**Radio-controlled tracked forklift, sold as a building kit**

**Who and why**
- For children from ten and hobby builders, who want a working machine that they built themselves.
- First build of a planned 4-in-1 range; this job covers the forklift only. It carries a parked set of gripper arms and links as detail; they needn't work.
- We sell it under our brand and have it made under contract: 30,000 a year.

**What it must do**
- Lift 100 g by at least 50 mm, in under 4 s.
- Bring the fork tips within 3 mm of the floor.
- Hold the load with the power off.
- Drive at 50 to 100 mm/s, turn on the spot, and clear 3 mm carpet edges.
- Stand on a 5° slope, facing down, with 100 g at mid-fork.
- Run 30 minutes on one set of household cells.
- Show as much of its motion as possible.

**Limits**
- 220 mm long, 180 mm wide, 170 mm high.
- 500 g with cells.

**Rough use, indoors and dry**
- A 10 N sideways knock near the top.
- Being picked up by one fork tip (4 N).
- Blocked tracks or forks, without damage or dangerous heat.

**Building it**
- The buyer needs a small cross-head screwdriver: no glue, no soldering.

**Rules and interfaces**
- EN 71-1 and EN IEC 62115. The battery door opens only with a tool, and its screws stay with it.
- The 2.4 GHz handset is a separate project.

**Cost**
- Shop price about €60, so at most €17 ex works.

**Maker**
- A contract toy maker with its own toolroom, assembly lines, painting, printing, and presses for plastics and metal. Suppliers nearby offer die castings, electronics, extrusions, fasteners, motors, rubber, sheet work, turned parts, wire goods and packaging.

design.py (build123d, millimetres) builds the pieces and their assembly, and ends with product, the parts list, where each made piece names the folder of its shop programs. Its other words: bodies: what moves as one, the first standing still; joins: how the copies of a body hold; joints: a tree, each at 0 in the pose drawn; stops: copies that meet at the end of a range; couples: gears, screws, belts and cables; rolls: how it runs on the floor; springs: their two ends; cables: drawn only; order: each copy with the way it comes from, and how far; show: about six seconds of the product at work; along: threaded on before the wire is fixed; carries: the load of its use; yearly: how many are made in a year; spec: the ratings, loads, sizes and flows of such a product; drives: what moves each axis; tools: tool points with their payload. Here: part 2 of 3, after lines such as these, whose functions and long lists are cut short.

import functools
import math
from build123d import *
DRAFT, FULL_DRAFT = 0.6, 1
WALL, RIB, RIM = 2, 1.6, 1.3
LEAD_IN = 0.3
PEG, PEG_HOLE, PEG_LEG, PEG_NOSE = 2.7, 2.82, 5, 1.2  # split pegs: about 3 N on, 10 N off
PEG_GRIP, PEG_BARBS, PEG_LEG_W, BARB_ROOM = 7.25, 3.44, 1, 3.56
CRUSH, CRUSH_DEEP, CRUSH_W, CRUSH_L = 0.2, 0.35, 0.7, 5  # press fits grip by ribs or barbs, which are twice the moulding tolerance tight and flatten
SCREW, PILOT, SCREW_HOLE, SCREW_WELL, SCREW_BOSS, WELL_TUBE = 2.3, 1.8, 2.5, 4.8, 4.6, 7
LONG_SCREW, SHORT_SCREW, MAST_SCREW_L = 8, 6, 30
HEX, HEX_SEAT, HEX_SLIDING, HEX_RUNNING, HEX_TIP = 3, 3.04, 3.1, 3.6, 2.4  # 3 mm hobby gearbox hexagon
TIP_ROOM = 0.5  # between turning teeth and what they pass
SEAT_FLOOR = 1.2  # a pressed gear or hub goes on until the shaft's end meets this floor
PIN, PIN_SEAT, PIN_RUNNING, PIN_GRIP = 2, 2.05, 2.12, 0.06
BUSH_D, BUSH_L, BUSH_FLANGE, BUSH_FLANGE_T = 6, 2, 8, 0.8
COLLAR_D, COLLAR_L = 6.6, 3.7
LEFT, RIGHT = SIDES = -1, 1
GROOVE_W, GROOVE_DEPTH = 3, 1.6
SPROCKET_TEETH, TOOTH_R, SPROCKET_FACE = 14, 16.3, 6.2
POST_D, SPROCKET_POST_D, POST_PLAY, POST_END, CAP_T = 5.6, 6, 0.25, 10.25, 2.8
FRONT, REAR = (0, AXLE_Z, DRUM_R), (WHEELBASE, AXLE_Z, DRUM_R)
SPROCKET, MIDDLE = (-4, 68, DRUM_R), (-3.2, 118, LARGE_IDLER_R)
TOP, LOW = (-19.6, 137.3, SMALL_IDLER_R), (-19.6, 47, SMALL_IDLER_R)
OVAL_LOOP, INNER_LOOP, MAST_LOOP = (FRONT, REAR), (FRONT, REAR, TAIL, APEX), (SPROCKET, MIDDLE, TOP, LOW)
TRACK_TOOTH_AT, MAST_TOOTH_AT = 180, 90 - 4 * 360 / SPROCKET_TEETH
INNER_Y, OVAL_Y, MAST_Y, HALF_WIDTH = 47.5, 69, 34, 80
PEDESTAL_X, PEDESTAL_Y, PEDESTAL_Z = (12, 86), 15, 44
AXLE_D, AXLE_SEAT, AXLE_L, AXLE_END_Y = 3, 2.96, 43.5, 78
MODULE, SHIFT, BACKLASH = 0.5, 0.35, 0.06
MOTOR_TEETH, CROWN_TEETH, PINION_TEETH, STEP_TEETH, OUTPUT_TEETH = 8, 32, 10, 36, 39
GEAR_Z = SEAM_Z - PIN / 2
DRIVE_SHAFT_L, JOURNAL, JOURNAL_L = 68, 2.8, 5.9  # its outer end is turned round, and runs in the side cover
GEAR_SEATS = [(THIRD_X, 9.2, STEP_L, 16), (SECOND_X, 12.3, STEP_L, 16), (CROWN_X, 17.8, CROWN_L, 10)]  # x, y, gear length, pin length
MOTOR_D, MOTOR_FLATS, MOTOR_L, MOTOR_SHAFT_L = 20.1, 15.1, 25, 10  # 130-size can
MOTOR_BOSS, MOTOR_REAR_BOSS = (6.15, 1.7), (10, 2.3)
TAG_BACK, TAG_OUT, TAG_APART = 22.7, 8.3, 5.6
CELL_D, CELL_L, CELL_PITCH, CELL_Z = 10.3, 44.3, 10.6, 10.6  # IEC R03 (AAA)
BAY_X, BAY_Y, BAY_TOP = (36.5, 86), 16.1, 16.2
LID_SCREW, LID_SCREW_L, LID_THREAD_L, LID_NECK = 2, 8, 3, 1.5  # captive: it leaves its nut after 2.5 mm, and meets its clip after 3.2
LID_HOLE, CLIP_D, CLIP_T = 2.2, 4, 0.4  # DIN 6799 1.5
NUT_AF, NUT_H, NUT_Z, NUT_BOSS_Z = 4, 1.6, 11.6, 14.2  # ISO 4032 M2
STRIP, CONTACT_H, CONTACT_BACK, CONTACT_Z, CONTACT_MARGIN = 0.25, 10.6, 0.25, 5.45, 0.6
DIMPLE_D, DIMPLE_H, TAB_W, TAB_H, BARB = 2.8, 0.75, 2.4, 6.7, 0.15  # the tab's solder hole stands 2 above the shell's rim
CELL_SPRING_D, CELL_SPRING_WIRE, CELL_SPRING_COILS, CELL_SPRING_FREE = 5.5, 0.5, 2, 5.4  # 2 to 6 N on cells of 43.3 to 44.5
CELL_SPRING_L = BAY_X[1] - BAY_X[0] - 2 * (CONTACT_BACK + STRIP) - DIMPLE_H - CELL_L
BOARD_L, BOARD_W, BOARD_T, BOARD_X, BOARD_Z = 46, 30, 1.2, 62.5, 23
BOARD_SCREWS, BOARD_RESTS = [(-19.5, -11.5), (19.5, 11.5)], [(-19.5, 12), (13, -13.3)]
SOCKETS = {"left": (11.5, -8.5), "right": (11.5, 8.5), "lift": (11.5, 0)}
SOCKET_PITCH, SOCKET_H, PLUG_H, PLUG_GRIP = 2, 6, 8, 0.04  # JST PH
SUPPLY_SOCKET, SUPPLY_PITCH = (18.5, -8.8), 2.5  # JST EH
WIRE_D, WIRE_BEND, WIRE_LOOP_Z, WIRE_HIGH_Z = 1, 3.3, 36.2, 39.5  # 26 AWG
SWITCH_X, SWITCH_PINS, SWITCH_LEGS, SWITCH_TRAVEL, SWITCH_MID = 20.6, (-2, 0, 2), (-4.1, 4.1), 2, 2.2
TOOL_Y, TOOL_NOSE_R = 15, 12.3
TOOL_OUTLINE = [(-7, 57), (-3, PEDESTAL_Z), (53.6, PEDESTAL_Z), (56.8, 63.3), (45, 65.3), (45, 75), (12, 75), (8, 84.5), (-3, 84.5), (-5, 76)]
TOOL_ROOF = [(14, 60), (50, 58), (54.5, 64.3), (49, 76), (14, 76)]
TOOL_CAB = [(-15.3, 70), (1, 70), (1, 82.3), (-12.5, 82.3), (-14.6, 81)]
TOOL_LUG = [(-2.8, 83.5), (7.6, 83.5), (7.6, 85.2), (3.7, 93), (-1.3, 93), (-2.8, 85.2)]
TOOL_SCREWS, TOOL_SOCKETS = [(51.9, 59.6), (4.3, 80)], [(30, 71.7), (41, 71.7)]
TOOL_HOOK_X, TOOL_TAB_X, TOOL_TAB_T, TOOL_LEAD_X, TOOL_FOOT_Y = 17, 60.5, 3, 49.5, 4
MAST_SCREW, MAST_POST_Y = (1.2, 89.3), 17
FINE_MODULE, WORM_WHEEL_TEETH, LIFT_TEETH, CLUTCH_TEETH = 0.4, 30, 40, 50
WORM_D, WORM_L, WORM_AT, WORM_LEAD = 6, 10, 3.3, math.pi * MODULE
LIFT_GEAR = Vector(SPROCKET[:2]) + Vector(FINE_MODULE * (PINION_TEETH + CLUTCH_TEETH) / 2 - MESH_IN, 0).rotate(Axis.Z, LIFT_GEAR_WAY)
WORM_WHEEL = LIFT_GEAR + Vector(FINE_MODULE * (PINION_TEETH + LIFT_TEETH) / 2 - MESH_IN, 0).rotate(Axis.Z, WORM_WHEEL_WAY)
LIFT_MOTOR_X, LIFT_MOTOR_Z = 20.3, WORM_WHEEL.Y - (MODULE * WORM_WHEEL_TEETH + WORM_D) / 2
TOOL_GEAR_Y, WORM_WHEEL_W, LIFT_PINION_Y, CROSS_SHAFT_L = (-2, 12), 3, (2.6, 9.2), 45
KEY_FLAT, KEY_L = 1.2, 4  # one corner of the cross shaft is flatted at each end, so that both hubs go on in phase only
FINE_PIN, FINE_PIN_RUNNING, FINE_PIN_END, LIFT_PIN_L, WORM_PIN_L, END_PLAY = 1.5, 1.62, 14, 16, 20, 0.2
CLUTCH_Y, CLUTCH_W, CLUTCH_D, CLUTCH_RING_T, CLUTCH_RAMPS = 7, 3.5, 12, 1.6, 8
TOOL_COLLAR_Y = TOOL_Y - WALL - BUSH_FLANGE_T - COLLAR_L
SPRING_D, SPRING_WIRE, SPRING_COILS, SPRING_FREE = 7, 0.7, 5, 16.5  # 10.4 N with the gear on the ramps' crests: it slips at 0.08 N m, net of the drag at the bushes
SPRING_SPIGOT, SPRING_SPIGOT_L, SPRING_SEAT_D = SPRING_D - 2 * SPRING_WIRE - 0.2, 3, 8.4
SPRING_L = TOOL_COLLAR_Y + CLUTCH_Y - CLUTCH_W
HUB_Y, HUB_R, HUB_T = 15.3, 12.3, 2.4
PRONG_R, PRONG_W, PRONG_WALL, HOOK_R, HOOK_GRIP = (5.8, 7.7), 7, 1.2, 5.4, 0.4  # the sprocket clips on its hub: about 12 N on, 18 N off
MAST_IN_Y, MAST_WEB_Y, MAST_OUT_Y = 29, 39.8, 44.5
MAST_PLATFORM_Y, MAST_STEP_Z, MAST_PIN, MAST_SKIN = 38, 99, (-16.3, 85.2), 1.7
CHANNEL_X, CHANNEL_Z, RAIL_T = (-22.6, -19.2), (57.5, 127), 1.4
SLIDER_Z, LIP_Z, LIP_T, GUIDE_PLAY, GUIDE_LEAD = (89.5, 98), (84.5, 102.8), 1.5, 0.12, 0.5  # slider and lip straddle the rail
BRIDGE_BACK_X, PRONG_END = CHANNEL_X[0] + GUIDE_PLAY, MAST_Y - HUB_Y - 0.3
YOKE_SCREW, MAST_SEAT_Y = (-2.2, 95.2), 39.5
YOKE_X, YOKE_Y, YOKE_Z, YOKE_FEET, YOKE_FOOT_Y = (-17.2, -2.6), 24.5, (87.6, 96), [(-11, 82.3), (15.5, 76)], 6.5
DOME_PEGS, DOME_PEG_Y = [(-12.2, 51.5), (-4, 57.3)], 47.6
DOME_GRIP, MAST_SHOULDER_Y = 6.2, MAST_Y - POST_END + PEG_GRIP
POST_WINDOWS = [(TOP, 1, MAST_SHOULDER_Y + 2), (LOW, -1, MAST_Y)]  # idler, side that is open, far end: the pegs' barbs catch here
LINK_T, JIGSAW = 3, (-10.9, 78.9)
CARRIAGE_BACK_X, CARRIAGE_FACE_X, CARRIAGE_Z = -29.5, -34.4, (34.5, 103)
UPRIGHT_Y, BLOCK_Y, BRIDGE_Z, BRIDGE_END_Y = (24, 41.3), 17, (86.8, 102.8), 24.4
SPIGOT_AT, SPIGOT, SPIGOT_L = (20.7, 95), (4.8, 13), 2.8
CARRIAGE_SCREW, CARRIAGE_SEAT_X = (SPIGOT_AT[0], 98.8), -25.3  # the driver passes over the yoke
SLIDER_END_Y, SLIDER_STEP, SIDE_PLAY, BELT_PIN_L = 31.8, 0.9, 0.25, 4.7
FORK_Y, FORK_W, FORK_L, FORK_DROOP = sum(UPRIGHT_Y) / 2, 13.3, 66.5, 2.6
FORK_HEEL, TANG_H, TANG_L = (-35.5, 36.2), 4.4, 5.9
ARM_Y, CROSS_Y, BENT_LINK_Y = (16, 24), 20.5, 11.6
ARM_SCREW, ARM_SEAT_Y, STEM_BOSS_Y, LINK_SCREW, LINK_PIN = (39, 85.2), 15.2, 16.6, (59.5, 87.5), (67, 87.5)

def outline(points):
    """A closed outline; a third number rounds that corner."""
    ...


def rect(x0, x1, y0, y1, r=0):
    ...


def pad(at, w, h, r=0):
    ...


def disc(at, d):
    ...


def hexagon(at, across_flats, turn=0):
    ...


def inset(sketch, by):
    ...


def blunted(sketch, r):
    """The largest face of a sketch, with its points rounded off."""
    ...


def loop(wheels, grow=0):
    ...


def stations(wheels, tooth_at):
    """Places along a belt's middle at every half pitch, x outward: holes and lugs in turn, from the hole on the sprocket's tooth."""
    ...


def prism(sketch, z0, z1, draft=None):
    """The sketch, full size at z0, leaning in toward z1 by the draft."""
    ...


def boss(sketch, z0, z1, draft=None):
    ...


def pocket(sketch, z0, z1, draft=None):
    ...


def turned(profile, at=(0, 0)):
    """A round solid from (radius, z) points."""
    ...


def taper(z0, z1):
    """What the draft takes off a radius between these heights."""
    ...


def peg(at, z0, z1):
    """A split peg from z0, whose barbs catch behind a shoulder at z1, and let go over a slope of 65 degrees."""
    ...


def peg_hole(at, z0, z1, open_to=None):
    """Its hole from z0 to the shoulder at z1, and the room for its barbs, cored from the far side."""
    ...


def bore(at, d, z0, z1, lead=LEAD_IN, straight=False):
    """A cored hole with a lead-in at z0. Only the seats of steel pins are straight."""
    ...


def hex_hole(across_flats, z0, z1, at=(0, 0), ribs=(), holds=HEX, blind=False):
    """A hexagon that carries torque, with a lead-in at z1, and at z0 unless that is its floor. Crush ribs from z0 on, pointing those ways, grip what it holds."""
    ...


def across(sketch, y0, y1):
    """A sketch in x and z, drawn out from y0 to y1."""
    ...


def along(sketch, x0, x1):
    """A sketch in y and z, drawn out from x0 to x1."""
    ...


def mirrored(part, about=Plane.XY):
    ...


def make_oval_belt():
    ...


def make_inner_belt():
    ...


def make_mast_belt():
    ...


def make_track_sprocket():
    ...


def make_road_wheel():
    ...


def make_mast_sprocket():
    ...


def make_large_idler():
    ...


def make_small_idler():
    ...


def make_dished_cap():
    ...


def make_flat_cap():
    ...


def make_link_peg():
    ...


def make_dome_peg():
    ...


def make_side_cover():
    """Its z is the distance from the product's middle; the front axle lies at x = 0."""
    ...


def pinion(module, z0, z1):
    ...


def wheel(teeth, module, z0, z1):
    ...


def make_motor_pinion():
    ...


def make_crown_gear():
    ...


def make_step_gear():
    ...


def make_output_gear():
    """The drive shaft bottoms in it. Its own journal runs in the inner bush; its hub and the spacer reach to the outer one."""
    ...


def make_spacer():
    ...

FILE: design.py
def make_lift_gear():
    end = TOOL_GEAR_Y[1]
    with BuildPart() as part:
        pinion(FINE_MODULE, *LIFT_PINION_Y)
        wheel(LIFT_TEETH, FINE_MODULE, LIFT_PINION_Y[1], end - 0.3)
        boss(disc((0, 0), 5), end - 0.3, end)
        bore((0, 0), FINE_PIN_RUNNING, end, LIFT_PINION_Y[0], 0.15, straight=True)
    return part.part


def ramps(play, inner, outer, mode):
    """The clutch's 45 degree teeth, below z = 0."""
    with PolarLocations(0, CLUTCH_RAMPS):
        add(along(outline([(-1 - play, 0), (1 + play, 0), (0.2, -0.8 - play), (-0.2, -0.8 - play)]), inner, outer), mode=mode)


def make_clutch_gear():
    """It turns and slides freely on the shaft, so that no loaded hexagon holds it back when it rides over the ring's ramps."""
    with BuildPart() as part:
        wheel(CLUTCH_TEETH, FINE_MODULE, 0, -CLUTCH_W)
        pocket(disc((0, 0), 15.6) - disc((0, 0), SPRING_D + 0.6), -CLUTCH_W, -WALL)
        boss(disc((0, 0), SPRING_SPIGOT), -CLUTCH_W, -CLUTCH_W - SPRING_SPIGOT_L)
        ramps(0.02, 3.4, CLUTCH_D / 2, Mode.SUBTRACT)
        bore((0, 0), HEX_RUNNING, -CLUTCH_W - SPRING_SPIGOT_L, 0, 0.15, straight=True)
    return part.part


def make_clutch_ring():
    """Ring and collar slide on the hexagon, and the spring seats them on the bushes' flanges: the shells set its length."""
    end = TOOL_COLLAR_Y + COLLAR_L - CLUTCH_Y
    with BuildPart() as ring:
        boss(disc((0, 0), CLUTCH_D), 0, CLUTCH_RING_T)
        boss(disc((0, 0), COLLAR_D), CLUTCH_RING_T, end)
        ramps(0, 3.6, CLUTCH_D / 2 - 0.3, Mode.ADD)
        hex_hole(HEX_SLIDING, 0, end)
    return ring.part


def coil(d, wire, length):
    with BuildPart() as spring:
        boss(disc((0, 0), d) - disc((0, 0), d - 2 * wire), 0, length, 0)
    return spring.part


def make_clutch_spring():
    return coil(SPRING_D, SPRING_WIRE, SPRING_L)


def make_collar():
    """The clutch spring's seat at z = 0, with a spigot that centres its end coil."""
    r = SPRING_SPIGOT / 2
    with BuildPart() as collar:
        boss(disc((0, 0), SPRING_SEAT_D), 0, RIM)
        boss(disc((0, 0), COLLAR_D), RIM, COLLAR_L)
        add(turned([(0, 0), (r, 0), (r, LEAD_IN - SPRING_SPIGOT_L), (r - LEAD_IN, -SPRING_SPIGOT_L), (0, -SPRING_SPIGOT_L)]))
        hex_hole(HEX_SLIDING, -SPRING_SPIGOT_L, COLLAR_L)
    return collar.part


def hub_window():
    """Its sides drive a prong; the prong has room to spring outward, and to find the sprocket's own axis."""
    return rect(HOOK_R - 0.5, PRONG_R[1] + HOOK_GRIP + 0.4, -PRONG_W / 2 - 0.2, PRONG_W / 2 + 0.2, 0.3)


def make_drive_hub():
    length, floor = MAST_Y - SPROCKET_FACE - HUB_Y - 0.3, CROSS_SHAFT_L / 2 - HUB_Y
    ledge = outline([(3, HUB_T), (HOOK_R + HOOK_GRIP, HUB_T), (HOOK_R + HOOK_GRIP, HUB_T + 1), (HOOK_R - 1.5, HUB_T + 4), (3, HUB_T + 4)])
    with BuildPart() as hub:
        boss(disc((0, 0), 2 * HUB_R), 0, HUB_T)
        boss(disc((0, 0), 7), HUB_T, length)
        with PolarLocations(0, 2):
            pocket(hub_window(), HUB_T, 0)
            add(across(ledge, -2, 2) & prism(pad((0, 0), 20, 2.4), HUB_T, length))
        hex_hole(HEX_SEAT, floor, 0, ribs=(90, 150, 210, 270), blind=True)
        boss(rect(KEY_FLAT + 0.05, 2, -1.3, 1.3), floor, floor - KEY_L + 1)
        bore((0, 0), HEX_RUNNING + 0.2, length, floor + SEAT_FLOOR)
    return hub.part


BUSH_PROFILE = [(HEX_RUNNING / 2, -BUSH_FLANGE_T), (BUSH_FLANGE / 2, -BUSH_FLANGE_T), (BUSH_FLANGE / 2, 0), (BUSH_D / 2, 0), (BUSH_D / 2, BUSH_L - LEAD_IN), (BUSH_D / 2 - LEAD_IN, BUSH_L), (HEX_RUNNING / 2, BUSH_L)]


def make_bush():
    with BuildPart() as bush:
        add(turned(BUSH_PROFILE))
    return bush.part


def hex_shaft(length):
    with BuildPart() as shaft:
        with BuildSketch():
            RegularPolygon(HEX / 2, 6, major_radius=False)
        extrude(amount=length)
        add(turned([(0, 0), (HEX_TIP / 2, 0), (HEX_TIP / 2 + 1, 1), (HEX_TIP / 2 + 1, length - 1), (HEX_TIP / 2, length), (0, length)]), mode=Mode.INTERSECT)
    return shaft.part


def make_drive_shaft():
    r, shoulder = JOURNAL / 2, DRIVE_SHAFT_L - JOURNAL_L
    with BuildPart() as shaft:
        add(hex_shaft(DRIVE_SHAFT_L))
        add(turned([(0, 0), (HEX, 0), (HEX, shoulder + r - HEX), (r, shoulder), (r, DRIVE_SHAFT_L), (0, DRIVE_SHAFT_L)]), mode=Mode.INTERSECT)
    return shaft.part


def make_cross_shaft():
    with BuildPart() as shaft:
        add(hex_shaft(CROSS_SHAFT_L))
        for z0, z1 in ((0, KEY_L), (CROSS_SHAFT_L, CROSS_SHAFT_L - KEY_L)):
            pocket(rect(KEY_FLAT, HEX, -HEX, HEX), z0, z1, 0)
    return shaft.part


def make_rear_axle():
    return dowel(AXLE_D, AXLE_L)


# ======== Tool gearbox

def tool_shell(side):
    """One half, with its own z outward from the seam."""
    inner = TOOL_Y - WALL
    motor_y = LIFT_MOTOR_Z - MOTOR_FLATS / 2, LIFT_MOTOR_Z + MOTOR_FLATS / 2
    with BuildPart() as shell:
        boss(outline(TOOL_OUTLINE) + disc(SPROCKET, 2 * TOOL_NOSE_R), 0, TOOL_Y)
        boss(outline(TOOL_ROOF), 0, 10)
        boss(outline(TOOL_CAB), 0, 7.5)
        boss(outline(TOOL_LUG), TOOL_Y - 3, TOOL_Y)
        boss(outline(TOOL_LUG) & rect(-5, 10, 80, 85.2), TOOL_Y - 3, 0)
        boss(disc(MAST_SCREW, SCREW_BOSS + 0.2), TOOL_Y - 3, 0)
        boss(rect(MAST_SCREW[0] - 1.2, MAST_SCREW[0] + 1.2, 85, MAST_SCREW[1]), TOOL_Y - 3, 6)  # gusset
        boss(disc(MAST_SCREW, 6.1), TOOL_Y, MAST_POST_Y, FULL_DRAFT)
        pocket(inset(outline(TOOL_OUTLINE), WALL) + disc(SPROCKET, 2 * (TOOL_NOSE_R - RIB)) + rect(-4, 6, 58, 78), 0, inner)
        pocket(inset(outline(TOOL_ROOF), WALL), 0, 8)
        pocket(inset(outline(TOOL_CAB), RIB), 0, 5.7)
        pocket(disc(WORM_WHEEL, MODULE * (WORM_WHEEL_TEETH + 2) + 2 * TIP_ROOM), 0, WORM_WHEEL_W / 2 + END_PLAY + TIP_ROOM)  # the roof is relieved over the worm wheel
        for z in (48, 51.5, 55):
            pocket(pad((47.3, z), 4.6, 1.6), TOOL_Y, TOOL_Y - 0.7)
        for at in TOOL_SOCKETS:
            boss(disc(at, 5.4), TOOL_Y, TOOL_Y + 0.5)
            boss(disc(at, 5.4), inner, TOOL_Y + 0.5 - PEG_GRIP)
            peg_hole(at, TOOL_Y + 0.5, TOOL_Y + 0.5 - PEG_GRIP, 6)
        bore(MAST_SCREW, PILOT, MAST_POST_Y, MAST_POST_Y - LONG_SCREW)
        bore(MAST_SCREW, 2, 0, 7.6)
        bore(SPROCKET, BUSH_D + 0.05, inner, TOOL_Y, 0.2)
        # Hook and tab for the pedestal
        hook, under = TOOL_HOOK_X + 0.1, PEDESTAL_Z - WALL - 0.15
        boss(outline([(hook, PEDESTAL_Z + 1), (hook, under), (hook - 2, under), (hook - 2.6, under - 0.6), (hook - 2.6, under - 1.8), (hook + 2.6, under - 1.8), (hook + 2.6, PEDESTAL_Z + 1)]), 0, TOOL_FOOT_Y)
        boss(rect(52.6, TOOL_TAB_X + 3.5, PEDESTAL_Z, PEDESTAL_Z + TOOL_TAB_T), 0, TOOL_FOOT_Y)
        add(across(disc((TOOL_TAB_X, 0), SCREW_HOLE), PEDESTAL_Z - 1, PEDESTAL_Z + TOOL_TAB_T + 1), mode=Mode.SUBTRACT)
        pocket(pad((TOOL_LEAD_X, PEDESTAL_Z + WALL / 2), WIRE_D, WALL + 0.8), 0, 1.8)  # grips the lead
        # Motor cradle and gear pins
        for x, top in ((LIFT_MOTOR_X - 0.85, LIFT_MOTOR_Z + 4.6), (LIFT_MOTOR_X + 5, motor_y[1] + 2), (LIFT_MOTOR_X + 17, motor_y[1] + 2), (LIFT_MOTOR_X + MOTOR_L + 0.85, LIFT_MOTOR_Z + 3.5)):
            boss(rect(x - RIB / 2, x + RIB / 2, PEDESTAL_Z + 1, top), inner + 0.5, 0)
        axis = (LIFT_MOTOR_Z, 0)
        add(along(disc(axis, MOTOR_D + 0.2) & pad(axis, MOTOR_FLATS + 0.2, 30), LIFT_MOTOR_X + 2, LIFT_MOTOR_X + MOTOR_L - 2), mode=Mode.SUBTRACT)
        add(along(disc(axis, MOTOR_BOSS[0] + 0.1), LIFT_MOTOR_X - 2, LIFT_MOTOR_X), mode=Mode.SUBTRACT)
        add(along(disc(axis, MOTOR_REAR_BOSS[0] + 0.1), LIFT_MOTOR_X + MOTOR_L, LIFT_MOTOR_X + MOTOR_L + 2), mode=Mode.SUBTRACT)
        if side == LEFT:  # two ribs hold the lift gear's long post against the teeth's force
            x, z = LIFT_GEAR.X, LIFT_GEAR.Y
            boss(rect(x - RIB / 2, x + RIB / 2, PEDESTAL_Z + 1, z), inner + 0.5, 0)
            boss(outline([(x + 0.4, z - 0.7), (x - 0.4, z + 0.7), (-5.2, 54.5), (-4.4, 53.1)]), inner + 0.5, 0)
        for at, d, left_end, pin in ((LIFT_GEAR, 3.7, END_PLAY - LIFT_PINION_Y[0], LIFT_PIN_L), (WORM_WHEEL, 4, END_PLAY - TOOL_GEAR_Y[0], WORM_PIN_L)):
            end, floor = (left_end, pin - FINE_PIN_END) if side == LEFT else (TOOL_GEAR_Y[1] + END_PLAY, FINE_PIN_END)
            boss(disc(at, d), inner, end)
            bore(at, FINE_PIN + 0.05, end, floor + 0.05, 0.15, straight=True)
        for at in TOOL_SCREWS:
            boss(disc(at, WELL_TUBE + 0.2), inner + 0.5, 0)
            if side == LEFT:
                pocket(disc(at, SCREW_WELL + 0.2), TOOL_Y, WALL + 0.6)
                pocket(disc(at, SCREW_HOLE), WALL + 0.6, 0)
                bore(at, 4.15, 0, 0.9, 0.2)
            else:
                pocket(disc(at, SCREW_WELL + 0.2), TOOL_Y, 8.4)
                boss(disc(at, 4), 0, -0.7)
                bore(at, PILOT, -0.7, 6.6)
    return shell.part


def make_left_tool_shell():
    return tool_shell(LEFT)


def make_right_tool_shell():
    return mirrored(tool_shell(RIGHT))


# ======== Mast

def post_window(wheel, way, reach):
    x, z, _ = wheel
    return disc(wheel, BARB_ROOM) + rect(x - BARB_ROOM / 2, x + BARB_ROOM / 2, z, z + way * reach)


@functools.cache
def mast_outlines():
    """The frame's edge, the tub on its inner face."""
    edge = loop([(*SPROCKET[:2], 10.8), *[(x, z, r - 2.3) for x, z, r in (MIDDLE, TOP, LOW)]])
    tub = blunted((edge & rect(-30, 20, 84, 135)) - disc(TOP, 16.6) - disc(MIDDLE, 16.2) - disc(SPROCKET, 34.6), 0.9)
    return edge, tub, inset(tub, RIM) & rect(CHANNEL_X[1] + RIM, 20, 80, 140)


@functools.cache
def make_left_mast_frame():
    (edge, tub, well), (x0, x1), (z0, z1) = mast_outlines(), CHANNEL_X, CHANNEL_Z
    front, web, floor, platform, step = TOP[0] - TOP[2] + 2.3, MAST_WEB_Y + MAST_SKIN, MAST_IN_Y + 3.3, MAST_PLATFORM_Y, MAST_STEP_Z
    big_socket, small_sockets, screw_tube = (-18.9, 129.7), [(-9.3, 107.7), (-13.9, 101.6)], disc(MAST_SCREW, WELL_TUBE + 0.6)
    room, deeper, rail_x = inset(edge, RIM) - screw_tube, inset(well, 0.06) - disc(MAST_SCREW, WELL_TUBE + 0.72), x0 - RAIL_T - taper(MAST_OUT_Y, MAST_IN_Y)
    rail = rect(rail_x, x0 + 0.3, z0 - RIM, z1 + 1) + rect(rail_x, x1 + 0.55, z0 - RIM, z0 + 0.3)
    channel = outline([(x0, z0), (x1 + 0.7, z0), (x1 + 0.7, 83.9), (x1, 85.1), (x1, z1), (x0, z1)])  # one face down the whole rail; the rear wall starts with a lead-in
    post_end = MAST_Y - POST_END
    with BuildPart() as frame:
        boss(edge, MAST_OUT_Y, MAST_WEB_Y)
        boss(tub + rail, MAST_OUT_Y, MAST_IN_Y)
        boss(screw_tube, MAST_OUT_Y, platform - MAST_SKIN)
        boss(rect(front - 0.7, front + 0.5, z0 - RIM, z1 + 1), MAST_OUT_Y, MAST_Y + GROOVE_W)
        pocket(channel, MAST_IN_Y, MAST_WEB_Y)
        boss(rect(x0 - RAIL_T + 0.1, x0 + 0.7, z0 - 0.9, z1 + 0.9), MAST_WEB_Y, SLIDER_END_Y + 0.1, 5)  # the rail thickens toward its root
        pocket(room, MAST_OUT_Y, MAST_OUT_Y - 1, FULL_DRAFT)
        pocket(room & rect(-30, 20, 85.3, 150), MAST_OUT_Y, web, FULL_DRAFT)
        pocket(room & rect(-17, 20, 40, 82.5), MAST_WEB_Y, web + 0.2)
        pocket((deeper & rect(-30, 20, step, 140)) - disc(big_socket, 6.8), web, floor, FULL_DRAFT)
        pocket(deeper & rect(-30, 20, 80, step + 1), web, platform)
        pocket(well, MAST_IN_Y, MAST_IN_Y + 1.5, FULL_DRAFT)
        pocket(well & rect(-30, 20, 80, step - RIM), MAST_IN_Y, platform - MAST_SKIN)
        pocket(pad((-10.8, 93.8), 3.2, 3.2), platform, platform - MAST_SKIN)
        boss(disc(YOKE_SCREW, WELL_TUBE), platform, platform + 2.5, FULL_DRAFT)
        boss((disc(MIDDLE, 18.6) - disc(MIDDLE, 16.2)) & rect(-30, 20, 114, 140) & inset(edge, 0.5), web, MAST_OUT_Y - 0.2, FULL_DRAFT)
        boss(disc(TOP, 8.4) - disc(TOP, 6), web, MAST_OUT_Y, FULL_DRAFT)
        boss(disc(TOP, 4.4), web, MAST_OUT_Y + 1.5, FULL_DRAFT)
        for at, d, base, top, across_flats in ((big_socket, 6.4, web, MAST_OUT_Y + 0.4, 4.4), (small_sockets[0], 5, floor, MAST_OUT_Y, 3), (small_sockets[1], 5, floor, 41, 3)):
            boss(disc(at, d), base, top)
            pocket(hexagon(at, across_flats, 30), top, base)
        for at in small_sockets:
            boss(disc(at, 5), MAST_IN_Y + 1.5, MAST_IN_Y - 1, FULL_DRAFT)
            pocket(disc(at, 2.8), MAST_IN_Y - 1, floor, FULL_DRAFT)
        boss(disc((-13, 128.4), 4.6), MAST_IN_Y + 1.5, 22)
        pocket(disc((-13, 128.4), 2.4), 22, MAST_IN_Y)
        boss(disc(MAST_PIN, 4), platform, 24.5)
        boss(disc(MAST_PIN, 2.8), 24.5, 22)
        boss(disc(MAST_PIN, 4.1) & rect(-30, 20, 80, 85), MAST_WEB_Y, platform, FULL_DRAFT)
        for wheel, d, end in ((TOP, POST_D, post_end), (MIDDLE, POST_D, post_end), (LOW, POST_D, post_end), (SPROCKET, SPROCKET_POST_D, MAST_Y - SPROCKET_FACE)):
            boss(disc(wheel, d), MAST_WEB_Y, end)
        for wheel in (LOW, SPROCKET):
            boss(disc(wheel, 7.6), web + 0.2, MAST_WEB_Y, FULL_DRAFT)
            boss(disc(wheel, 7), MAST_OUT_Y - 1, MAST_OUT_Y)
            peg_hole(wheel, MAST_OUT_Y, MAST_Y)
        peg_hole(MIDDLE, post_end, MAST_SHOULDER_Y, web)
        for wheel, way, end in POST_WINDOWS:
            peg_hole(wheel, post_end, MAST_SHOULDER_Y)
            pocket(post_window(wheel, way, POST_D), MAST_SHOULDER_Y, end, 0)
        pocket(disc(TOP, 2.2), MAST_OUT_Y + 1.5, MAST_SHOULDER_Y + 1)
        bore(SPROCKET, BARB_ROOM + 0.14, MAST_Y - SPROCKET_FACE, MAST_Y, 0.2)
        for at in DOME_PEGS:
            boss(disc(at, 5), MAST_OUT_Y - 1, DOME_PEG_Y)
            peg_hole(at, DOME_PEG_Y, DOME_PEG_Y - DOME_GRIP, MAST_WEB_Y)
        for at, mouth, seat in ((MAST_SCREW, MAST_OUT_Y, MAST_SEAT_Y), (YOKE_SCREW, platform + 2.5, platform)):
            pocket(disc(at, SCREW_WELL + 0.1), mouth, seat, DRAFT)
            pocket(disc(at, SCREW_HOLE + 0.1), seat, platform - MAST_SKIN)
    return frame.part


def make_right_mast_frame():
    return mirrored(make_left_mast_frame())


def between_plugs():
    """The room for the yoke's beam, with draft up and down from the mast screws' axis."""
    return Part() + [prism(pad((0, 0), 80, 2 * YOKE_Y), MAST_SCREW[1], MAST_SCREW[1] + s * 30, -DRAFT) for s in SIDES]


def make_mast_yoke():
    """It stands with two feet on the gearbox, astride the lug's bar. Its ends plug into both frames' wells, so that mast and gearbox are one rigid frame."""
    (front, back), (z0, z1), (x, z), (fore, _), (aft, _) = YOKE_X, YOKE_Z, MAST_SCREW, *YOKE_FEET
    lug, end, tube = MAST_POST_Y + 0.05, MAST_PLATFORM_Y - MAST_SKIN, SCREW_BOSS + 0.6
    plan = rect(front, back, -YOKE_Y - 1, YOKE_Y + 1) + rect(front, aft + RIB / 2, -YOKE_FOOT_Y, YOKE_FOOT_Y)
    hollow = rect(front + RIB, back - RIB, -YOKE_Y, YOKE_Y) + rect(fore, aft - RIB / 2, RIB - YOKE_FOOT_Y, YOKE_FOOT_Y - RIB)
    ribs = [pad((at, 0), RIB, 2 * YOKE_FOOT_Y) for at in (fore, back - RIB / 2)] + [rect(front, back, s * (YOKE_FOOT_Y - RIB), s * YOKE_FOOT_Y) for s in SIDES]
    seat = blunted(inset(mast_outlines()[2] & rect(-30, 20, 80, MAST_STEP_Z - RIM), 0.05) - rect(-30, MAST_PIN[0] + 2.4, 80, MAST_PIN[1] + 2.1), 0.5)
    with BuildPart() as plug:
        boss(seat, YOKE_Y, end)
        pocket(blunted(inset(seat, RIM) - disc(YOKE_SCREW, SCREW_BOSS) - disc(MAST_SCREW, tube), 0.6), end, YOKE_Y + RIB)
        bore(YOKE_SCREW, PILOT, end, end - LONG_SCREW)
    with BuildPart() as screw_hole:
        add(turned([(0, lug), (SCREW_HOLE / 2, lug), (SCREW_HOLE / 2 + taper(lug, end), end), (0, end)], MAST_SCREW).moved(Location(Plane.XZ)))
        mirror(about=Plane.XZ)
    with BuildPart() as yoke:
        for level in YOKE_Z:
            boss(plan, z, level)
        pocket(hollow - ribs, z0, z1 - RIB)
        for foot_x, foot_z in YOKE_FEET:
            boss(pad((foot_x, 0), RIB, 2 * YOKE_FOOT_Y), z0, foot_z)
        over_bar = disc(MAST_SCREW, tube) + outline([(x - tube / 2, z), (x - tube / 2 - 0.4, z0 - 1), (x + tube / 2 + 0.4, z0 - 1), (x + tube / 2, z)])
        add(across(over_bar, -YOKE_FOOT_Y - 1, YOKE_FOOT_Y + 1), mode=Mode.SUBTRACT)
        for s in SIDES:  # tubes that the mast screws clamp against the lugs
            add(across(disc(MAST_SCREW, tube) + rect(back - 0.5, x, z - RIB / 2, z + RIB / 2), s * lug, s * (YOKE_Y + 1)))
        add(between_plugs(), mode=Mode.INTERSECT)
        left = plug.part.moved(Location(Plane.XZ)) - between_plugs()
        add([left, mirrored(left, Plane.XZ)])
        add(screw_hole.part, mode=Mode.SUBTRACT)
    return yoke.part


def link_plate(edge, panels, eyes, holes):
    """A flat link with sunk panels and stepped eyes, alike on both faces."""
    with BuildPart() as plate:
        boss(edge, -LINK_T / 2, LINK_T / 2)
        for s in SIDES:
            pocket(panels, s * LINK_T / 2, s * (LINK_T / 2 - 0.5))
            for at in eyes:
                pocket(disc(at, 7.2), s * LINK_T / 2, s * (LINK_T / 2 - 0.7))
        for at, d in [(at, 5.2) for at in eyes] + holes:
            pocket(disc(at, d), LINK_T / 2, -LINK_T / 2)
    return plate.part


def make_rear_link_plate():
    ear, eyes, seat = (9.6, 93.9), [(-1.9, 115.5), (-3.2, 84.9)], (3.6, 76.5)
    edge = outline([(-6.9, 120.1, 1), (3, 120.1, 3), (3.4, 101), (11.6, 97.9), (11.5, 89.9), (4.3, 86.7), (7.5, 84.3), (7.9, 76.5, 0.6), (5, 76.5), (2.2, 75.4), (3.7, 74.2, 0.6), (3.8, 72.3, 0.6), (-0.5, 67.5), (-8.1, 68), (-7.5, 101, 0.8), (-4.7, 103.6, 2), (-4.8, 107.9, 0.4), (-2.5, 108.3), (-2.5, 111.3), (-5, 111.7, 1), (-6.9, 113.8, 1)])
    edge = edge + disc(ear, 9) + disc(SPROCKET, 8.4) + disc(JIGSAW, 2.9) + rect(JIGSAW[0], -7, JIGSAW[1] - 1, JIGSAW[1] + 1) - disc(seat, 3.4) - disc((-2.5, 109.8), 3.2)
    panels = outline([(-3.4, 104.4), (2.2, 104.2), (2.3, 100.1), (8, 97.6), (8, 89.7), (3, 87), (6.3, 83.7), (6.5, 78), (2, 77), (2.6, 72.7), (-0.4, 69.6), (-6.9, 70), (-6.3, 100.4), (-3.9, 102.6)])
    panels = panels - disc(ear, 9) - disc(eyes[1], 9.2) - disc(SPROCKET, 10.6) - disc(seat, 6.2)
    return link_plate(edge, panels, eyes, [(ear, 5), (SPROCKET, BARB_ROOM)])

def make_front_link_plate():
    seats = [((-18.9, 83.5), 4.4), ((-25.5, 69.9), 4), ((-29.6, 56), 3.8), ((-27.5, 46.8), 2.8)]
    edge = outline([(-24.1, 88.3, 1), (-21, 88.3, 1), (-21, 83.5), (-16.8, 83.5), (-16.8, 88.3, 1), (-13, 88.3, 1), (-9.1, 80.7, 0.3), (-9.1, 80), (-10.5, 80), (-10.5, 77.8), (-8.6, 77.8), (-8.6, 74, 2), (-15.1, 60.7, 2), (-15.1, 47), (-20, 42.8), (-24.5, 43.2, 1.5), (-26.4, 45.6), (-28.8, 45.8), (-28.7, 43.5, 1.2), (-32.2, 43.5, 1.8), (-32.4, 49, 1), (-31.3, 51), (-31.3, 54.2, 0.3), (-29.8, 54.2), (-29.8, 57.8), (-31.2, 58.2, 0.3), (-30.9, 59.4, 0.3), (-28.2, 59.5), (-27.1, 61), (-26.3, 66.5), (-28, 67.2, 0.3), (-27.6, 68.3, 0.3), (-25.7, 68), (-25.7, 71.8), (-27.5, 72, 0.3), (-27.2, 73.1, 0.3), (-25.3, 73.5)])
    edge = edge + disc(LOW, 8.8) - disc(JIGSAW, 3)
    panels = outline([(-23.1, 81), (-15.5, 81), (-15.6, 87.1), (-13.8, 87.1), (-10.6, 80.6), (-9.9, 76), (-9.9, 74.2), (-16.4, 61), (-16.4, 50), (-30, 49.6), (-29.6, 54), (-27, 58.5), (-25.8, 61), (-25, 67), (-24.1, 73.3)]) - disc(JIGSAW, 5.6) - disc(LOW, 12.6)
    for at, d in seats:
        edge, panels = edge - disc(at, d), panels - disc(at, d + 2.8)
    return link_plate(edge, panels, [], [(LOW, BARB_ROOM)])


# ======== Carriage. Uprights and bridge lie in the product's y and z, with their own z along its x.

def belt_pins():
    """Heights of the two belt holes that the carriage's pins stand in."""
    holes = [place.position for place in stations(MAST_LOOP, MAST_TOOTH_AT)[::2]]
    return sorted((p.Y for p in holes if p.X < TOP[0]), key=lambda z: abs(z - 92))[:2]


@functools.cache
def make_right_upright():
    (y0, y1), (z0, z1), back, face = UPRIGHT_Y, CARRIAGE_Z, CARRIAGE_BACK_X, CARRIAGE_FACE_X
    toe, web, foot = -39, back - 2.2, 41.9
    side = outline([(back, z0 - 0.2), (back, z1 + 1), (face, z1 + 1), (face, 59), (-36, 57), (-36, foot), (toe, foot, 3), (toe, z0 - 0.2, 4)])
    with BuildPart() as upright:
        boss(outline([(y0, z0), (y1, z0), (y1, z1), (BLOCK_Y, z1), (BLOCK_Y, 80.6), (y0, 77)]), back, toe - 1)
        add(prism(side, -50, 50, 0).moved(Location(Plane((0, 0, 0), (0, 0, 1), (-1, 0, 0)))), mode=Mode.INTERSECT)
        pocket(rect(y0 + 1.15, y1 - 1.15, foot, z1 - 1.1), toe, web)
        pocket(pad((FORK_Y, foot - 4), FORK_W + 0.3, 9), toe, FORK_HEEL[0])
        pocket(pad((FORK_Y, FORK_HEEL[1] + TANG_H / 2), FORK_W, TANG_H), FORK_HEEL[0], back)
        for z in (46.3, 55.7):
            boss(disc((33, z), 7.2), web, -35.3)
            pocket(hexagon((33, z), 4.9, 30), -35.3, web)
        for k in range(3):
            boss(rect(18.2 + 2.1 * k, 19.3 + 2.1 * k, 81.4 - k, z1 - 1.2, 0.5), face, face - 0.5)
        # The spigot that is screwed into the bridge, and its cores
        y, z = CARRIAGE_SCREW
        boss(pad(SPIGOT_AT, *SPIGOT, 0.4), back, back + SPIGOT_L)
        chamfer(upright.edges().group_by(Axis.Z)[-1], LEAD_IN)
        bore(CARRIAGE_SCREW, PILOT, back + SPIGOT_L, back - 3)
        for k in (1, 2):
            pocket(pad((y, z - k * 3.9), 2.4, 2.8), back + SPIGOT_L, back - 3)
        pocket(pad((y, 84.2), SPIGOT[0], 5.2), back, back - 3)
        for z in belt_pins():
            add(turned([(0, back), (1.45, back), (1.4, back + BELT_PIN_L - 0.5), (1, back + BELT_PIN_L), (0, back + BELT_PIN_L)], (MAST_Y, z)))
    return upright.part


def make_left_upright():
    return mirrored(make_right_upright(), Plane.YZ)


def guide():
    """The bridge's left end: a slider in the mast's channel and a lip in front of its rail."""
    (z0, z1), (low, high), lead = SLIDER_Z, LIP_Z, GUIDE_LEAD
    groove, back = CHANNEL_X[0] - RAIL_T - GUIDE_PLAY, CHANNEL_X[1] - 0.25
    front, rise, spare = groove - LIP_T, BRIDGE_BACK_X - groove + lead, taper(BRIDGE_END_Y, MAST_IN_Y)
    z0, z1 = z0 - spare, z1 + spare
    lower = [(front, low), (groove - lead, low), (BRIDGE_BACK_X - 0.2, low + rise - 0.2), (BRIDGE_BACK_X - 0.2, z0 + lead + 0.2), (BRIDGE_BACK_X + lead, z0), (back - lead, z0), (back, z0 + lead)]
    upper = [(back, z1 - lead), (back - lead, z1), (BRIDGE_BACK_X + lead, z1), (BRIDGE_BACK_X - 0.2, z1 - lead - 0.2), (BRIDGE_BACK_X - 0.2, high - rise + 0.2), (groove - lead, high), (front, high)]
    with BuildPart() as end:
        boss(outline(lower + upper), BRIDGE_END_Y, SLIDER_END_Y)
        pocket(rect(groove, BRIDGE_BACK_X, low - 1, high + 1), SLIDER_END_Y, MAST_IN_Y - SIDE_PLAY, 0)
        pocket(rect(groove, BRIDGE_BACK_X, z0 + RIB, z1 - RIB), MAST_IN_Y - SIDE_PLAY, BRIDGE_END_Y)  # cores the slider's root
        pocket(rect(SPROCKET[0] - TOOTH_R - TIP_ROOM, back + 1, z0 - 1, z1 + 1), SLIDER_END_Y, SLIDER_END_Y - SLIDER_STEP)  # the mast sprocket's teeth pass in this step
    return end.part.moved(Location(Plane.YZ).inverse() * Location(Plane.XZ))


def make_bridge():
    (z0, z1), back, recess_y, end_y = BRIDGE_Z, BRIDGE_BACK_X, 11.4, BRIDGE_END_Y
    with BuildPart() as bridge:
        boss(rect(-end_y - 0.1, end_y + 0.1, z0, z1), back, CARRIAGE_BACK_X)
        for z, height, deeper in (((z0 + z1) / 2, 20, 0), (95, 0.5, 0.25)):
            recess = [(recess_y, CARRIAGE_BACK_X + deeper), (recess_y - 1.6, back - WALL + deeper)]
            ends = [(BLOCK_Y, CARRIAGE_BACK_X - 1), (BLOCK_Y, CARRIAGE_BACK_X + deeper)]
            add(across(outline(ends + recess + [(-y, x) for y, x in (ends + recess)[::-1]]), z - height / 2, z + height / 2), mode=Mode.SUBTRACT)
        for z in (z0, z1):
            pocket(pad((0, z), 14.2, 1.6, 0.6), back - WALL, back - WALL + 0.4)
        # Guides for the mast's rails, and sockets for the uprights
        add([guide(), mirrored(guide(), Plane.YZ)])
        for s in SIDES:
            screw = s * CARRIAGE_SCREW[0], CARRIAGE_SCREW[1]
            pocket(rect(s * (recess_y + RIB), s * (BLOCK_Y - 0.2), z0 + RIB, z1 - RIB), back, CARRIAGE_BACK_X + RIB)
            boss(rect(screw[0], s * end_y, *SLIDER_Z) + disc(screw, WELL_TUBE + 0.2), back, CHANNEL_X[1] - 0.25, 0)
            pocket(pad((s * SPIGOT_AT[0], SPIGOT_AT[1]), SPIGOT[0] + 0.12, SPIGOT[1] + 0.12), CARRIAGE_BACK_X, CARRIAGE_BACK_X + SPIGOT_L)
            pocket(disc(screw, SCREW_WELL) + rect(s * (BLOCK_Y + 1.4), s * (end_y - WALL), z0 + WALL, SLIDER_Z[1] - 4, 0.5), CHANNEL_X[1] - 0.25, CARRIAGE_SEAT_X)
            pocket(disc(screw, SCREW_HOLE), CARRIAGE_SEAT_X, CARRIAGE_BACK_X + SPIGOT_L)
    return bridge.part


def make_fork():
    """The blade lies on z = 0 and points to -x from the heel."""
    half = FORK_W / 2 - 0.1
    side = outline([(1, 0), (1, 5.4), (-26, 4.3, 1), (-30.6, 2.3, 1), (-FORK_L - 1, 1.5), (-FORK_L - 1, 0)])
    with BuildPart() as tang:
        add(prism(pad((0, TANG_H / 2), FORK_W - 0.05, TANG_H), -1, TANG_L).moved(Location(Plane.YZ)))
        chamfer(tang.faces().sort_by(Axis.X)[-1].edges().sort_by(SortBy.LENGTH)[:2], LEAD_IN)
        add(across(outline([(-1, -1), (TANG_L, -1), (TANG_L - 0.4, TANG_H - 0.4), (TANG_L - 1.4, TANG_H + 0.6), (-1, TANG_H + 0.6)]), -10, 10), mode=Mode.INTERSECT)
    with BuildPart() as fork:
        boss(outline([(-0.1, -half), (-0.1, half), (-FORK_L, half, 1.5), (-FORK_L, -half, 1.5)]), 0, 6)
        add(across(side, -10, 10), mode=Mode.INTERSECT)
        add(tang.part.rotate(Axis.Y, FORK_DROOP))
        for s, x in ((s, x) for s in SIDES for x in (1, 3)):  # barbs
            boss(outline([(x, s * (half - 0.5)), (x, s * (FORK_W + CRUSH) / 2), (x + 0.4, s * (FORK_W + CRUSH) / 2), (x + 1.6, s * (half - 0.1)), (x + 1.6, s * (half - 0.5))]), 0, 3)
        add(prism(rect(-FORK_L + 3, -18, RIM - half, half - RIM, 0.6), 6, 1) & across(outline([(-FORK_L, 1.2), (-18, 2.45), (-17, 2.45), (-17, 7), (-FORK_L, 7)]), -10, 10), mode=Mode.SUBTRACT)
        for y in (-3.9, 0, 3.9):
            pocket(pad((-9.3, y), 14.6, 2.6), 6, 1.5)
            pocket(rect(-0.2, TANG_L - 1.6, y - 1.3, y + 1.3), 6, 1.5)
    return fork.part


# ======== Parked gripper parts

@functools.cache
def make_left_arm():
    inner, face = ARM_Y
    with BuildPart() as arm:
        boss(outline([(30.3, 82), (64.5, 82), (70, 77), (83.6, 77), (83.6, 81.6), (82.4, 81.6), (82.4, 87.8), (83.6, 87.8), (83.6, 93.5), (48.6, 93.5), (46.7, 95.3), (30.3, 95.3)]), inner, face)
        pocket(rect(35.2, 41.7, 81, 90.4), face, CROSS_Y - 2)
        boss(disc(ARM_SCREW, WELL_TUBE - 1), inner, ARM_SEAT_Y)
        pocket(disc(ARM_SCREW, SCREW_BOSS + 0.15), CROSS_Y - 2, STEM_BOSS_Y)
        pocket(disc(ARM_SCREW, SCREW_HOLE), STEM_BOSS_Y, ARM_SEAT_Y)
        pocket(rect(74.7, 84, 81.6, 87.8), face, face - 1.5)
        pocket(rect(77.5, 80.4, 81.7, 87.7), face - 1.5, inner + RIB)
        pocket(rect(47.8, 73, 83.4, 91.9), face, face - 0.4)
        for x in (35, 39, 43):
            pocket(rect(x - 0.7, x + 0.7, 92, 96), face, face - 0.7)
            pocket(rect(x - 0.75, x + 0.75, 94.85, 96), face, inner)
        for at in ((32.8, 84.8), (44.2, 84.8), (80.2, 90.5), (80.2, 79.2)):
            add(turned([(0, face), (1.6, face), (1.3, face + 0.6), (0, face + 0.6)], at))
        for room in (outline([(43.2, 83.4), (65.2, 83.4), (70.6, 78.4), (73.3, 78.4), (73.3, 92.1), (43.2, 92.1)]), rect(31.6, 33.9, 83.4, 90.4), rect(31.6, 45, 91.8, 94) - rect(41.8, 46, 80, 100), rect(74.7, 82.2, 89.2, 92.1), rect(74.7, 82.2, 78.3, 80.3)):
            pocket(room, inner, face - WALL)
        ledge = outline([(52, 82.6), (55, 79.6), (68.5, 79.6), (68.5, 80.8), (55.5, 80.8), (53.7, 82.6)])
        boss(ledge, inner + 1, BENT_LINK_Y + 0.1)
        for at in (LINK_SCREW, LINK_PIN):
            boss(disc(at, SCREW_BOSS + 0.2), face - WALL, BENT_LINK_Y)
        bore(LINK_SCREW, PILOT, BENT_LINK_Y, BENT_LINK_Y + LONG_SCREW)
        boss(disc(LINK_PIN, PEG), BENT_LINK_Y, BENT_LINK_Y - LINK_T + 0.1, FULL_DRAFT)
    return arm.part


def make_right_arm():
    return mirrored(make_left_arm())


@functools.cache
def make_left_pivot_cross():
    hub, stem_x, back, face = (36, 72.2), 37.3, CROSS_Y - 2, CROSS_Y + 2
    with BuildPart() as cross:
        for z in (back, face):
            boss(rect(27.3, 43.6, 69.4, 74.5) + rect(32.4, 42.2, 67, 70) + outline([(36.4, 72), (41.5, 72), (41.5, 87.8, 1.2), (36.4, 87.8, 1.2)]), CROSS_Y, z, FULL_DRAFT)
        stem = turned([(0, 63), (1.8, 63.05), (1.8, 68), (0, 68)])
        add(stem.moved(Location(Plane((stem_x, 0, CROSS_Y), (1, 0, 0), (0, 1, 0)))))
        add(turned([(0, CROSS_Y), (3.9, CROSS_Y), (3.85, face + 1.5, 0.8), (0, face + 1.5)], hub))
        boss(disc(hub, 7.2) & pad(hub, 3.6, 10), face, face + 3, FULL_DRAFT)
        pocket(pad(hub, 1, 5), face + 3, face + 1.8)
        pocket(disc(hub, 3.4), back, face - 0.3)
        boss(disc(ARM_SCREW, SCREW_BOSS), back, STEM_BOSS_Y)
        bore(ARM_SCREW, PILOT, STEM_BOSS_Y, ARM_SEAT_Y + SHORT_SCREW + 0.5)
        for at in TOOL_SOCKETS:
            boss(disc(at, 4.2), back, TOOL_Y + 0.5, FULL_DRAFT)
            peg(at, TOOL_Y + 0.5, TOOL_Y + 0.5 - PEG_GRIP)
    return cross.part


def make_right_pivot_cross():
    return mirrored(make_left_pivot_cross())


def make_bent_link():
    eye, seat = (83, 53.5), (83, 63.2)
    edge = outline([(55, 86.5), (74.7, 63.2, 3), (77.8, 63.2, 1), (82, 64.6), (82.4, 61.8), (80.2, 60.9, 0.6), (79.1, 59.3, 0.6), (76.3, 58.3, 2.2), (76.3, 47, 3), (89, 47, 3), (89, 54.9), (90.1, 55.9), (90.1, 64, 8), (87.3, 69.2, 0.5), (85.8, 69), (85.1, 68.2), (81.5, 72.5), (79.9, 72.1), (72.5, 79.6), (71, 82), (71, 91, 2), (55, 91, 2)]) - disc(seat, 3.2)
    panels = outline([(63, 79), (69.8, 79), (68.8, 77.6), (75, 70.8), (71.4, 69.2)]) + outline([(71.5, 78.3), (78.2, 71.6), (76.6, 71.1), (70.4, 77.6)])
    panels += outline([(72.5, 68.1), (81.2, 71.1), (85, 66.7), (86.8, 67.2), (88.8, 63.5), (88.8, 56.6), (81.5, 57), (81, 59.6), (83, 60.5), (81.5, 65.6), (77.6, 64.5), (75.4, 64.6)]) - disc(seat, 5.8) - disc(eye, 9.6)
    return link_plate(edge, panels, [eye], [(LINK_SCREW, SCREW_HOLE), (LINK_PIN, PEG_HOLE)])


# ======== Supply and receiver

def contact_flat(cells):
    """The blank, with a barb on each edge and on a single one a solder tab; and where its dimples stand."""
    half, top = cells * CELL_PITCH / 2 - CONTACT_MARGIN, CONTACT_H + TAB_H
    edge = [(half, 0, 0.5), (half, CONTACT_H - 3), (half + BARB, CONTACT_H - 3), (half, CONTACT_H - 1), (half, CONTACT_H, 0.5)]
    edge += [(TAB_W / 2, CONTACT_H, 0.2), (TAB_W / 2, top, 0.5)] * (cells == 1)
    return edge + [(-x, *rest) for x, *rest in edge[::-1]], [((k - (cells - 1) / 2) * CELL_PITCH, CELL_Z - CONTACT_Z) for k in range(cells)]


def contact(cells):
    """A dimple meets a cell's plus pole, or centres the spring for its minus pole."""
    blank, dimples = contact_flat(cells)
    cone = lambda z: [(0, z), (DIMPLE_D / 2 + DIMPLE_H, z), (DIMPLE_D / 2, z + DIMPLE_H), (0, z + DIMPLE_H)]
    with BuildPart() as plate:
        boss(outline(blank), 0, STRIP)
        for at in dimples:
            add(turned(cone(STRIP), at))
            add(turned(cone(0), at), mode=Mode.SUBTRACT)
        if cells == 1:
            pocket(disc((0, CONTACT_H + TAB_H - 1.2), 1), 0, STRIP)
    return plate.part


def make_cell_spring():
    return coil(CELL_SPRING_D, CELL_SPRING_WIRE, CELL_SPRING_L)


def make_single_contact():
    return contact(1)


def make_double_contact():
    return contact(2)


def make_receiver():
    with BuildPart() as board:
        with BuildSketch():
            RectangleRounded(BOARD_L, BOARD_W, 1)
            with Locations(*BOARD_SCREWS):
                Circle(SCREW_HOLE / 2, mode=Mode.SUBTRACT)
            with Locations(*[(x, y + s * SOCKET_PITCH / 2) for x, y in SOCKETS.values() for s in SIDES]):
                Circle(0.75 / 2, mode=Mode.SUBTRACT)
            with Locations(*[(SUPPLY_SOCKET[0], SUPPLY_SOCKET[1] + s * SUPPLY_PITCH / 2) for s in SIDES]):
                Circle(1 / 2, mode=Mode.SUBTRACT)
            with Locations(*[(SWITCH_X, y) for y in SWITCH_PINS]):
                Circle(0.9 / 2, mode=Mode.SUBTRACT)
            with Locations(*[(SWITCH_X, y) for y in SWITCH_LEGS]):
                Circle(1.5 / 2, mode=Mode.SUBTRACT)
        extrude(amount=BOARD_T)
    return board.part


# ======== Bought parts

def make_motor():
    """The can's face lies on z = 0; the terminals stand on the +y flat."""
    with BuildPart() as motor:
        boss(disc((0, 0), MOTOR_D) & pad((0, 0), MOTOR_D + 1, MOTOR_FLATS), 0, -MOTOR_L, 0)
        fillet(motor.faces().sort_by(Axis.Z)[-1].edges(), 0.8)
        boss(disc((0, 0), MOTOR_BOSS[0]), 0, MOTOR_BOSS[1])
        boss(disc((0, 0), MOTOR_REAR_BOSS[0]) & rect(-6, 6, 4 - MOTOR_FLATS / 2, 6), -MOTOR_L, -MOTOR_L - MOTOR_REAR_BOSS[1])
        boss(rect(-4.25, 4.25, MOTOR_FLATS / 2 - 1, MOTOR_FLATS / 2 + 1.4, 0.9), -MOTOR_L, 4.6 - MOTOR_L, 0)
        boss(pad((0, TAG_OUT), 2 * TAG_APART + 0.8, 0.3), 1 - TAG_BACK, -1 - TAG_BACK)
        pocket(disc((0, 0), PIN + 0.04), MOTOR_BOSS[1], -MOTOR_L - MOTOR_REAR_BOSS[1], 0)
    return motor.part


def make_motor_shaft():
    with BuildPart() as shaft:
        boss(disc((0, 0), PIN), MOTOR_SHAFT_L, MOTOR_SHAFT_L - 38, 0)
        chamfer(shaft.edges().filter_by(GeomType.CIRCLE), 0.2)
    return shaft.part


def dowel(d, length):
    with BuildPart() as pin:
        boss(disc((0, 0), d), 0, length, 0)
        chamfer(pin.edges().filter_by(GeomType.CIRCLE), d / 10)
    return pin.part


def make_gear_pin():
    return dowel(PIN, GEAR_SEATS[0][3])


def make_crown_pin():
    return dowel(PIN, GEAR_SEATS[2][3])


def make_worm_wheel_pin():
    return dowel(FINE_PIN, WORM_PIN_L)


def make_lift_gear_pin():
    return dowel(FINE_PIN, LIFT_PIN_L)


def tapping_screw(length):
    with BuildPart() as screw:
        add(turned([(0, -length), (0.25, -length), (SCREW / 2, 1.84 - length), (SCREW / 2, 0), (2.2, 0), (2.2, 1.1), (1.45, 1.9), (0, 1.9)]))
        pocket(pad((0, 0), 2.4, 0.6) + pad((0, 0), 0.6, 2.4), 1.9, 0.8)
    return screw.part


def make_long_screw():
    return tapping_screw(LONG_SCREW)


def make_short_screw():
    return tapping_screw(SHORT_SCREW)


def make_mast_screw():
    return tapping_screw(MAST_SCREW_L)


def make_lid_screw():
    r, neck, relieved = LID_SCREW / 2, LID_NECK / 2, LID_THREAD_L - LID_SCREW_L
    with BuildPart() as screw:
        add(turned([(0, -LID_SCREW_L), (neck, -LID_SCREW_L), (r, 0.25 - LID_SCREW_L), (r, relieved), (neck, relieved), (neck, 0), (2, 0), (2, 0.7), (1.2, 1.6), (0, 1.6)]))
        pocket(pad((0, 0), 2, 0.5) + pad((0, 0), 0.5, 2), 1.6, 0.6)
    return screw.part


def make_lid_clip():
    with BuildPart() as clip:
        boss(disc((0, 0), CLIP_D) - disc((0, 0), LID_NECK) - rect(0, CLIP_D, -0.64, 0.64), 0, CLIP_T)
    return clip.part


def make_lid_nut():
    with BuildPart() as nut:
        boss(hexagon((0, 0), NUT_AF) - disc((0, 0), LID_SCREW), 0, NUT_H)
    return nut.part


def make_cell():
    r = CELL_D / 2
    with BuildPart() as cell:
        add(turned([(0, 0), (r, 0, 0.4), (r, CELL_L - 1.2, 0.4), (1.85, CELL_L - 1.2), (1.85, CELL_L), (0, CELL_L)]))
    return cell.part


def make_socket():
    with BuildPart() as socket:
        boss(rect(-1.7, 2.8, -2.95, 2.95), 0, SOCKET_H, 0)
        pocket(pad((0.55, 0), 3.5, 4.9) + rect(-1.8, 0, -0.6, 0.6), SOCKET_H, 1.5, 0)
        for s in SIDES:
            boss(disc((0, s * SOCKET_PITCH / 2), 0.65), -3.4, 0.5, 0)
    return socket.part


def make_plug():
    with BuildPart() as plug:
        boss(pad((0.55, 0), 3.5, 4.9 + PLUG_GRIP) + rect(-1.7, 0, -0.55, 0.55), 1.5, SOCKET_H, 0)
        boss(rect(-1.7, 2.8, -2.9, 2.9), SOCKET_H, PLUG_H)
    return plug.part


def make_supply_socket():
    with BuildPart() as socket:
        boss(rect(-1.6, 2.2, -3.75, 3.75), 0, SOCKET_H, 0)
        pocket(pad((0.3, 0), 2.8, 6.5) + rect(-1.7, 0, -0.6, 0.6), SOCKET_H, 1.5, 0)
        for s in SIDES:
            boss(pad((0, s * SUPPLY_PITCH / 2), 0.64, 0.64), -3.2, 0.5, 0)
    return socket.part


def make_supply_plug():
    with BuildPart() as plug:
        boss(pad((0.3, 0), 2.8, 6.5 + PLUG_GRIP) + rect(-1.6, 0, -0.55, 0.55), 1.5, SOCKET_H, 0)
        boss(rect(-1.6, 2.2, -3.5, 3.5), SOCKET_H, PLUG_H)
    return plug.part


def make_switch_body():
    with BuildPart() as body:
        boss(pad((0, 0), 4.5, 8.6), 0, 2 * SWITCH_MID, 0)
        pocket(rect(1.25, 3, -2.1, 2.1), SWITCH_MID - 0.85, SWITCH_MID + 0.85)
        for y in SWITCH_PINS:
            boss(pad((0, y), 0.4, 0.6), -3.2, 0.5, 0)
        for y in SWITCH_LEGS:
            boss(pad((0, y), 1.1, 0.3), -3, 0.5, 0)
    return body.part


def make_switch_lever():
    with BuildPart() as lever:
        boss(rect(1.3, 6.25, -SWITCH_TRAVEL / 2 - 1, -SWITCH_TRAVEL / 2 + 1), SWITCH_MID - 0.75, SWITCH_MID + 0.75)
    return lever.part


# ======== Places

def on_axle(at, y, way, turn=0):
    """At x and z of at, the piece's z along way * y, and its x turned from +x toward +z."""
    x, z = tuple(at)[:2]
    return Location(Plane((x, y, z), (math.cos(math.radians(turn)), 0, math.sin(math.radians(turn))), (0, way, 0)))


def on_motor(x, y, z, flat, out=0, turn=0):
    """The shaft points forward; flat is the way that the terminals face."""
    return Location(Plane((x - out, y, z), Vector(flat).cross(Vector(-1, 0, 0)), (-1, 0, 0))) * Rot(0, 0, turn)


def in_mesh(wheel_at, wheel_turn, wheel_teeth, pinion_at):
    """The angle of a pinion that meshes with a wheel."""
    way = math.degrees(math.atan2(tuple(pinion_at)[1] - tuple(wheel_at)[1], tuple(pinion_at)[0] - tuple(wheel_at)[0]))
    return way + 180 + 180 / PINION_TEETH - (wheel_turn - way) * wheel_teeth / PINION_TEETH


def side_on(y=0):
    return Location(Plane.XZ.offset(-y))


THIRD, SECOND, CROWN = [(x, GEAR_Z) for x, *_ in GEAR_SEATS]
THIRD_TURN = in_mesh(FRONT, TRACK_TOOTH_AT, OUTPUT_TEETH, THIRD)
SECOND_TURN = in_mesh(THIRD, THIRD_TURN, STEP_TEETH, SECOND)
CROWN_TURN = in_mesh(SECOND, SECOND_TURN, STEP_TEETH, CROWN)
PINION_TURN = {s: 180 / MOTOR_TEETH + s * CROWN_TURN * CROWN_TEETH / MOTOR_TEETH for s in SIDES}
CLUTCH_TURN = 90
LIFT_GEAR_TURN = in_mesh(SPROCKET, CLUTCH_TURN, CLUTCH_TEETH, LIFT_GEAR)
WORM_WHEEL_TURN = in_mesh(LIFT_GEAR, LIFT_GEAR_TURN, LIFT_TEETH, WORM_WHEEL)
WORM_TOOTH_X = WORM_WHEEL.X + math.radians(WORM_WHEEL_TURN + 90) * MODULE * WORM_WHEEL_TEETH / 2
WORM_TURN = 90 - 360 * (LIFT_MOTOR_X - WORM_AT - WORM_TOOTH_X) / WORM_LEAD
FRONT_ON = Location(Plane.YZ)
ON_BOARD = Location((BOARD_X, 0, BOARD_Z + BOARD_T))
BAY_ENDS = [(BAY_X[0] + CONTACT_BACK, 1), (BAY_X[1] - CONTACT_BACK, -1)]
MINUS_ENDS = [(x + way * STRIP, k * CELL_PITCH, way) for k, (x, way) in zip((-1, 0, 1), (BAY_ENDS[1], BAY_ENDS[0], BAY_ENDS[1]))]
UPSIDE_DOWN = Rot(180, 0, 0)

if __name__ == "__main__":
    oval_belt, inner_belt, mast_belt = make_oval_belt(), make_inner_belt(), make_mast_belt()
    track_sprocket, road_wheel, mast_sprocket = make_track_sprocket(), make_road_wheel(), make_mast_sprocket()
    large_idler, small_idler, dished_cap, flat_cap = make_large_idler(), make_small_idler(), make_dished_cap(), make_flat_cap()
    link_peg, dome_peg, side_cover, fork = make_link_peg(), make_dome_peg(), make_side_cover(), make_fork()
    rear_link_plate, front_link_plate, bent_link = make_rear_link_plate(), make_front_link_plate(), make_bent_link()
    motor, motor_shaft, motor_pinion, crown_gear = make_motor(), make_motor_shaft(), make_motor_pinion(), make_crown_gear()
    step_gear, output_gear, drive_shaft, drive_hub = make_step_gear(), make_output_gear(), make_drive_shaft(), make_drive_hub()
    gear_pin, crown_pin, rear_axle = make_gear_pin(), make_crown_pin(), make_rear_axle()
    bush, spacer, long_screw, short_screw = make_bush(), make_spacer(), make_long_screw(), make_short_screw()
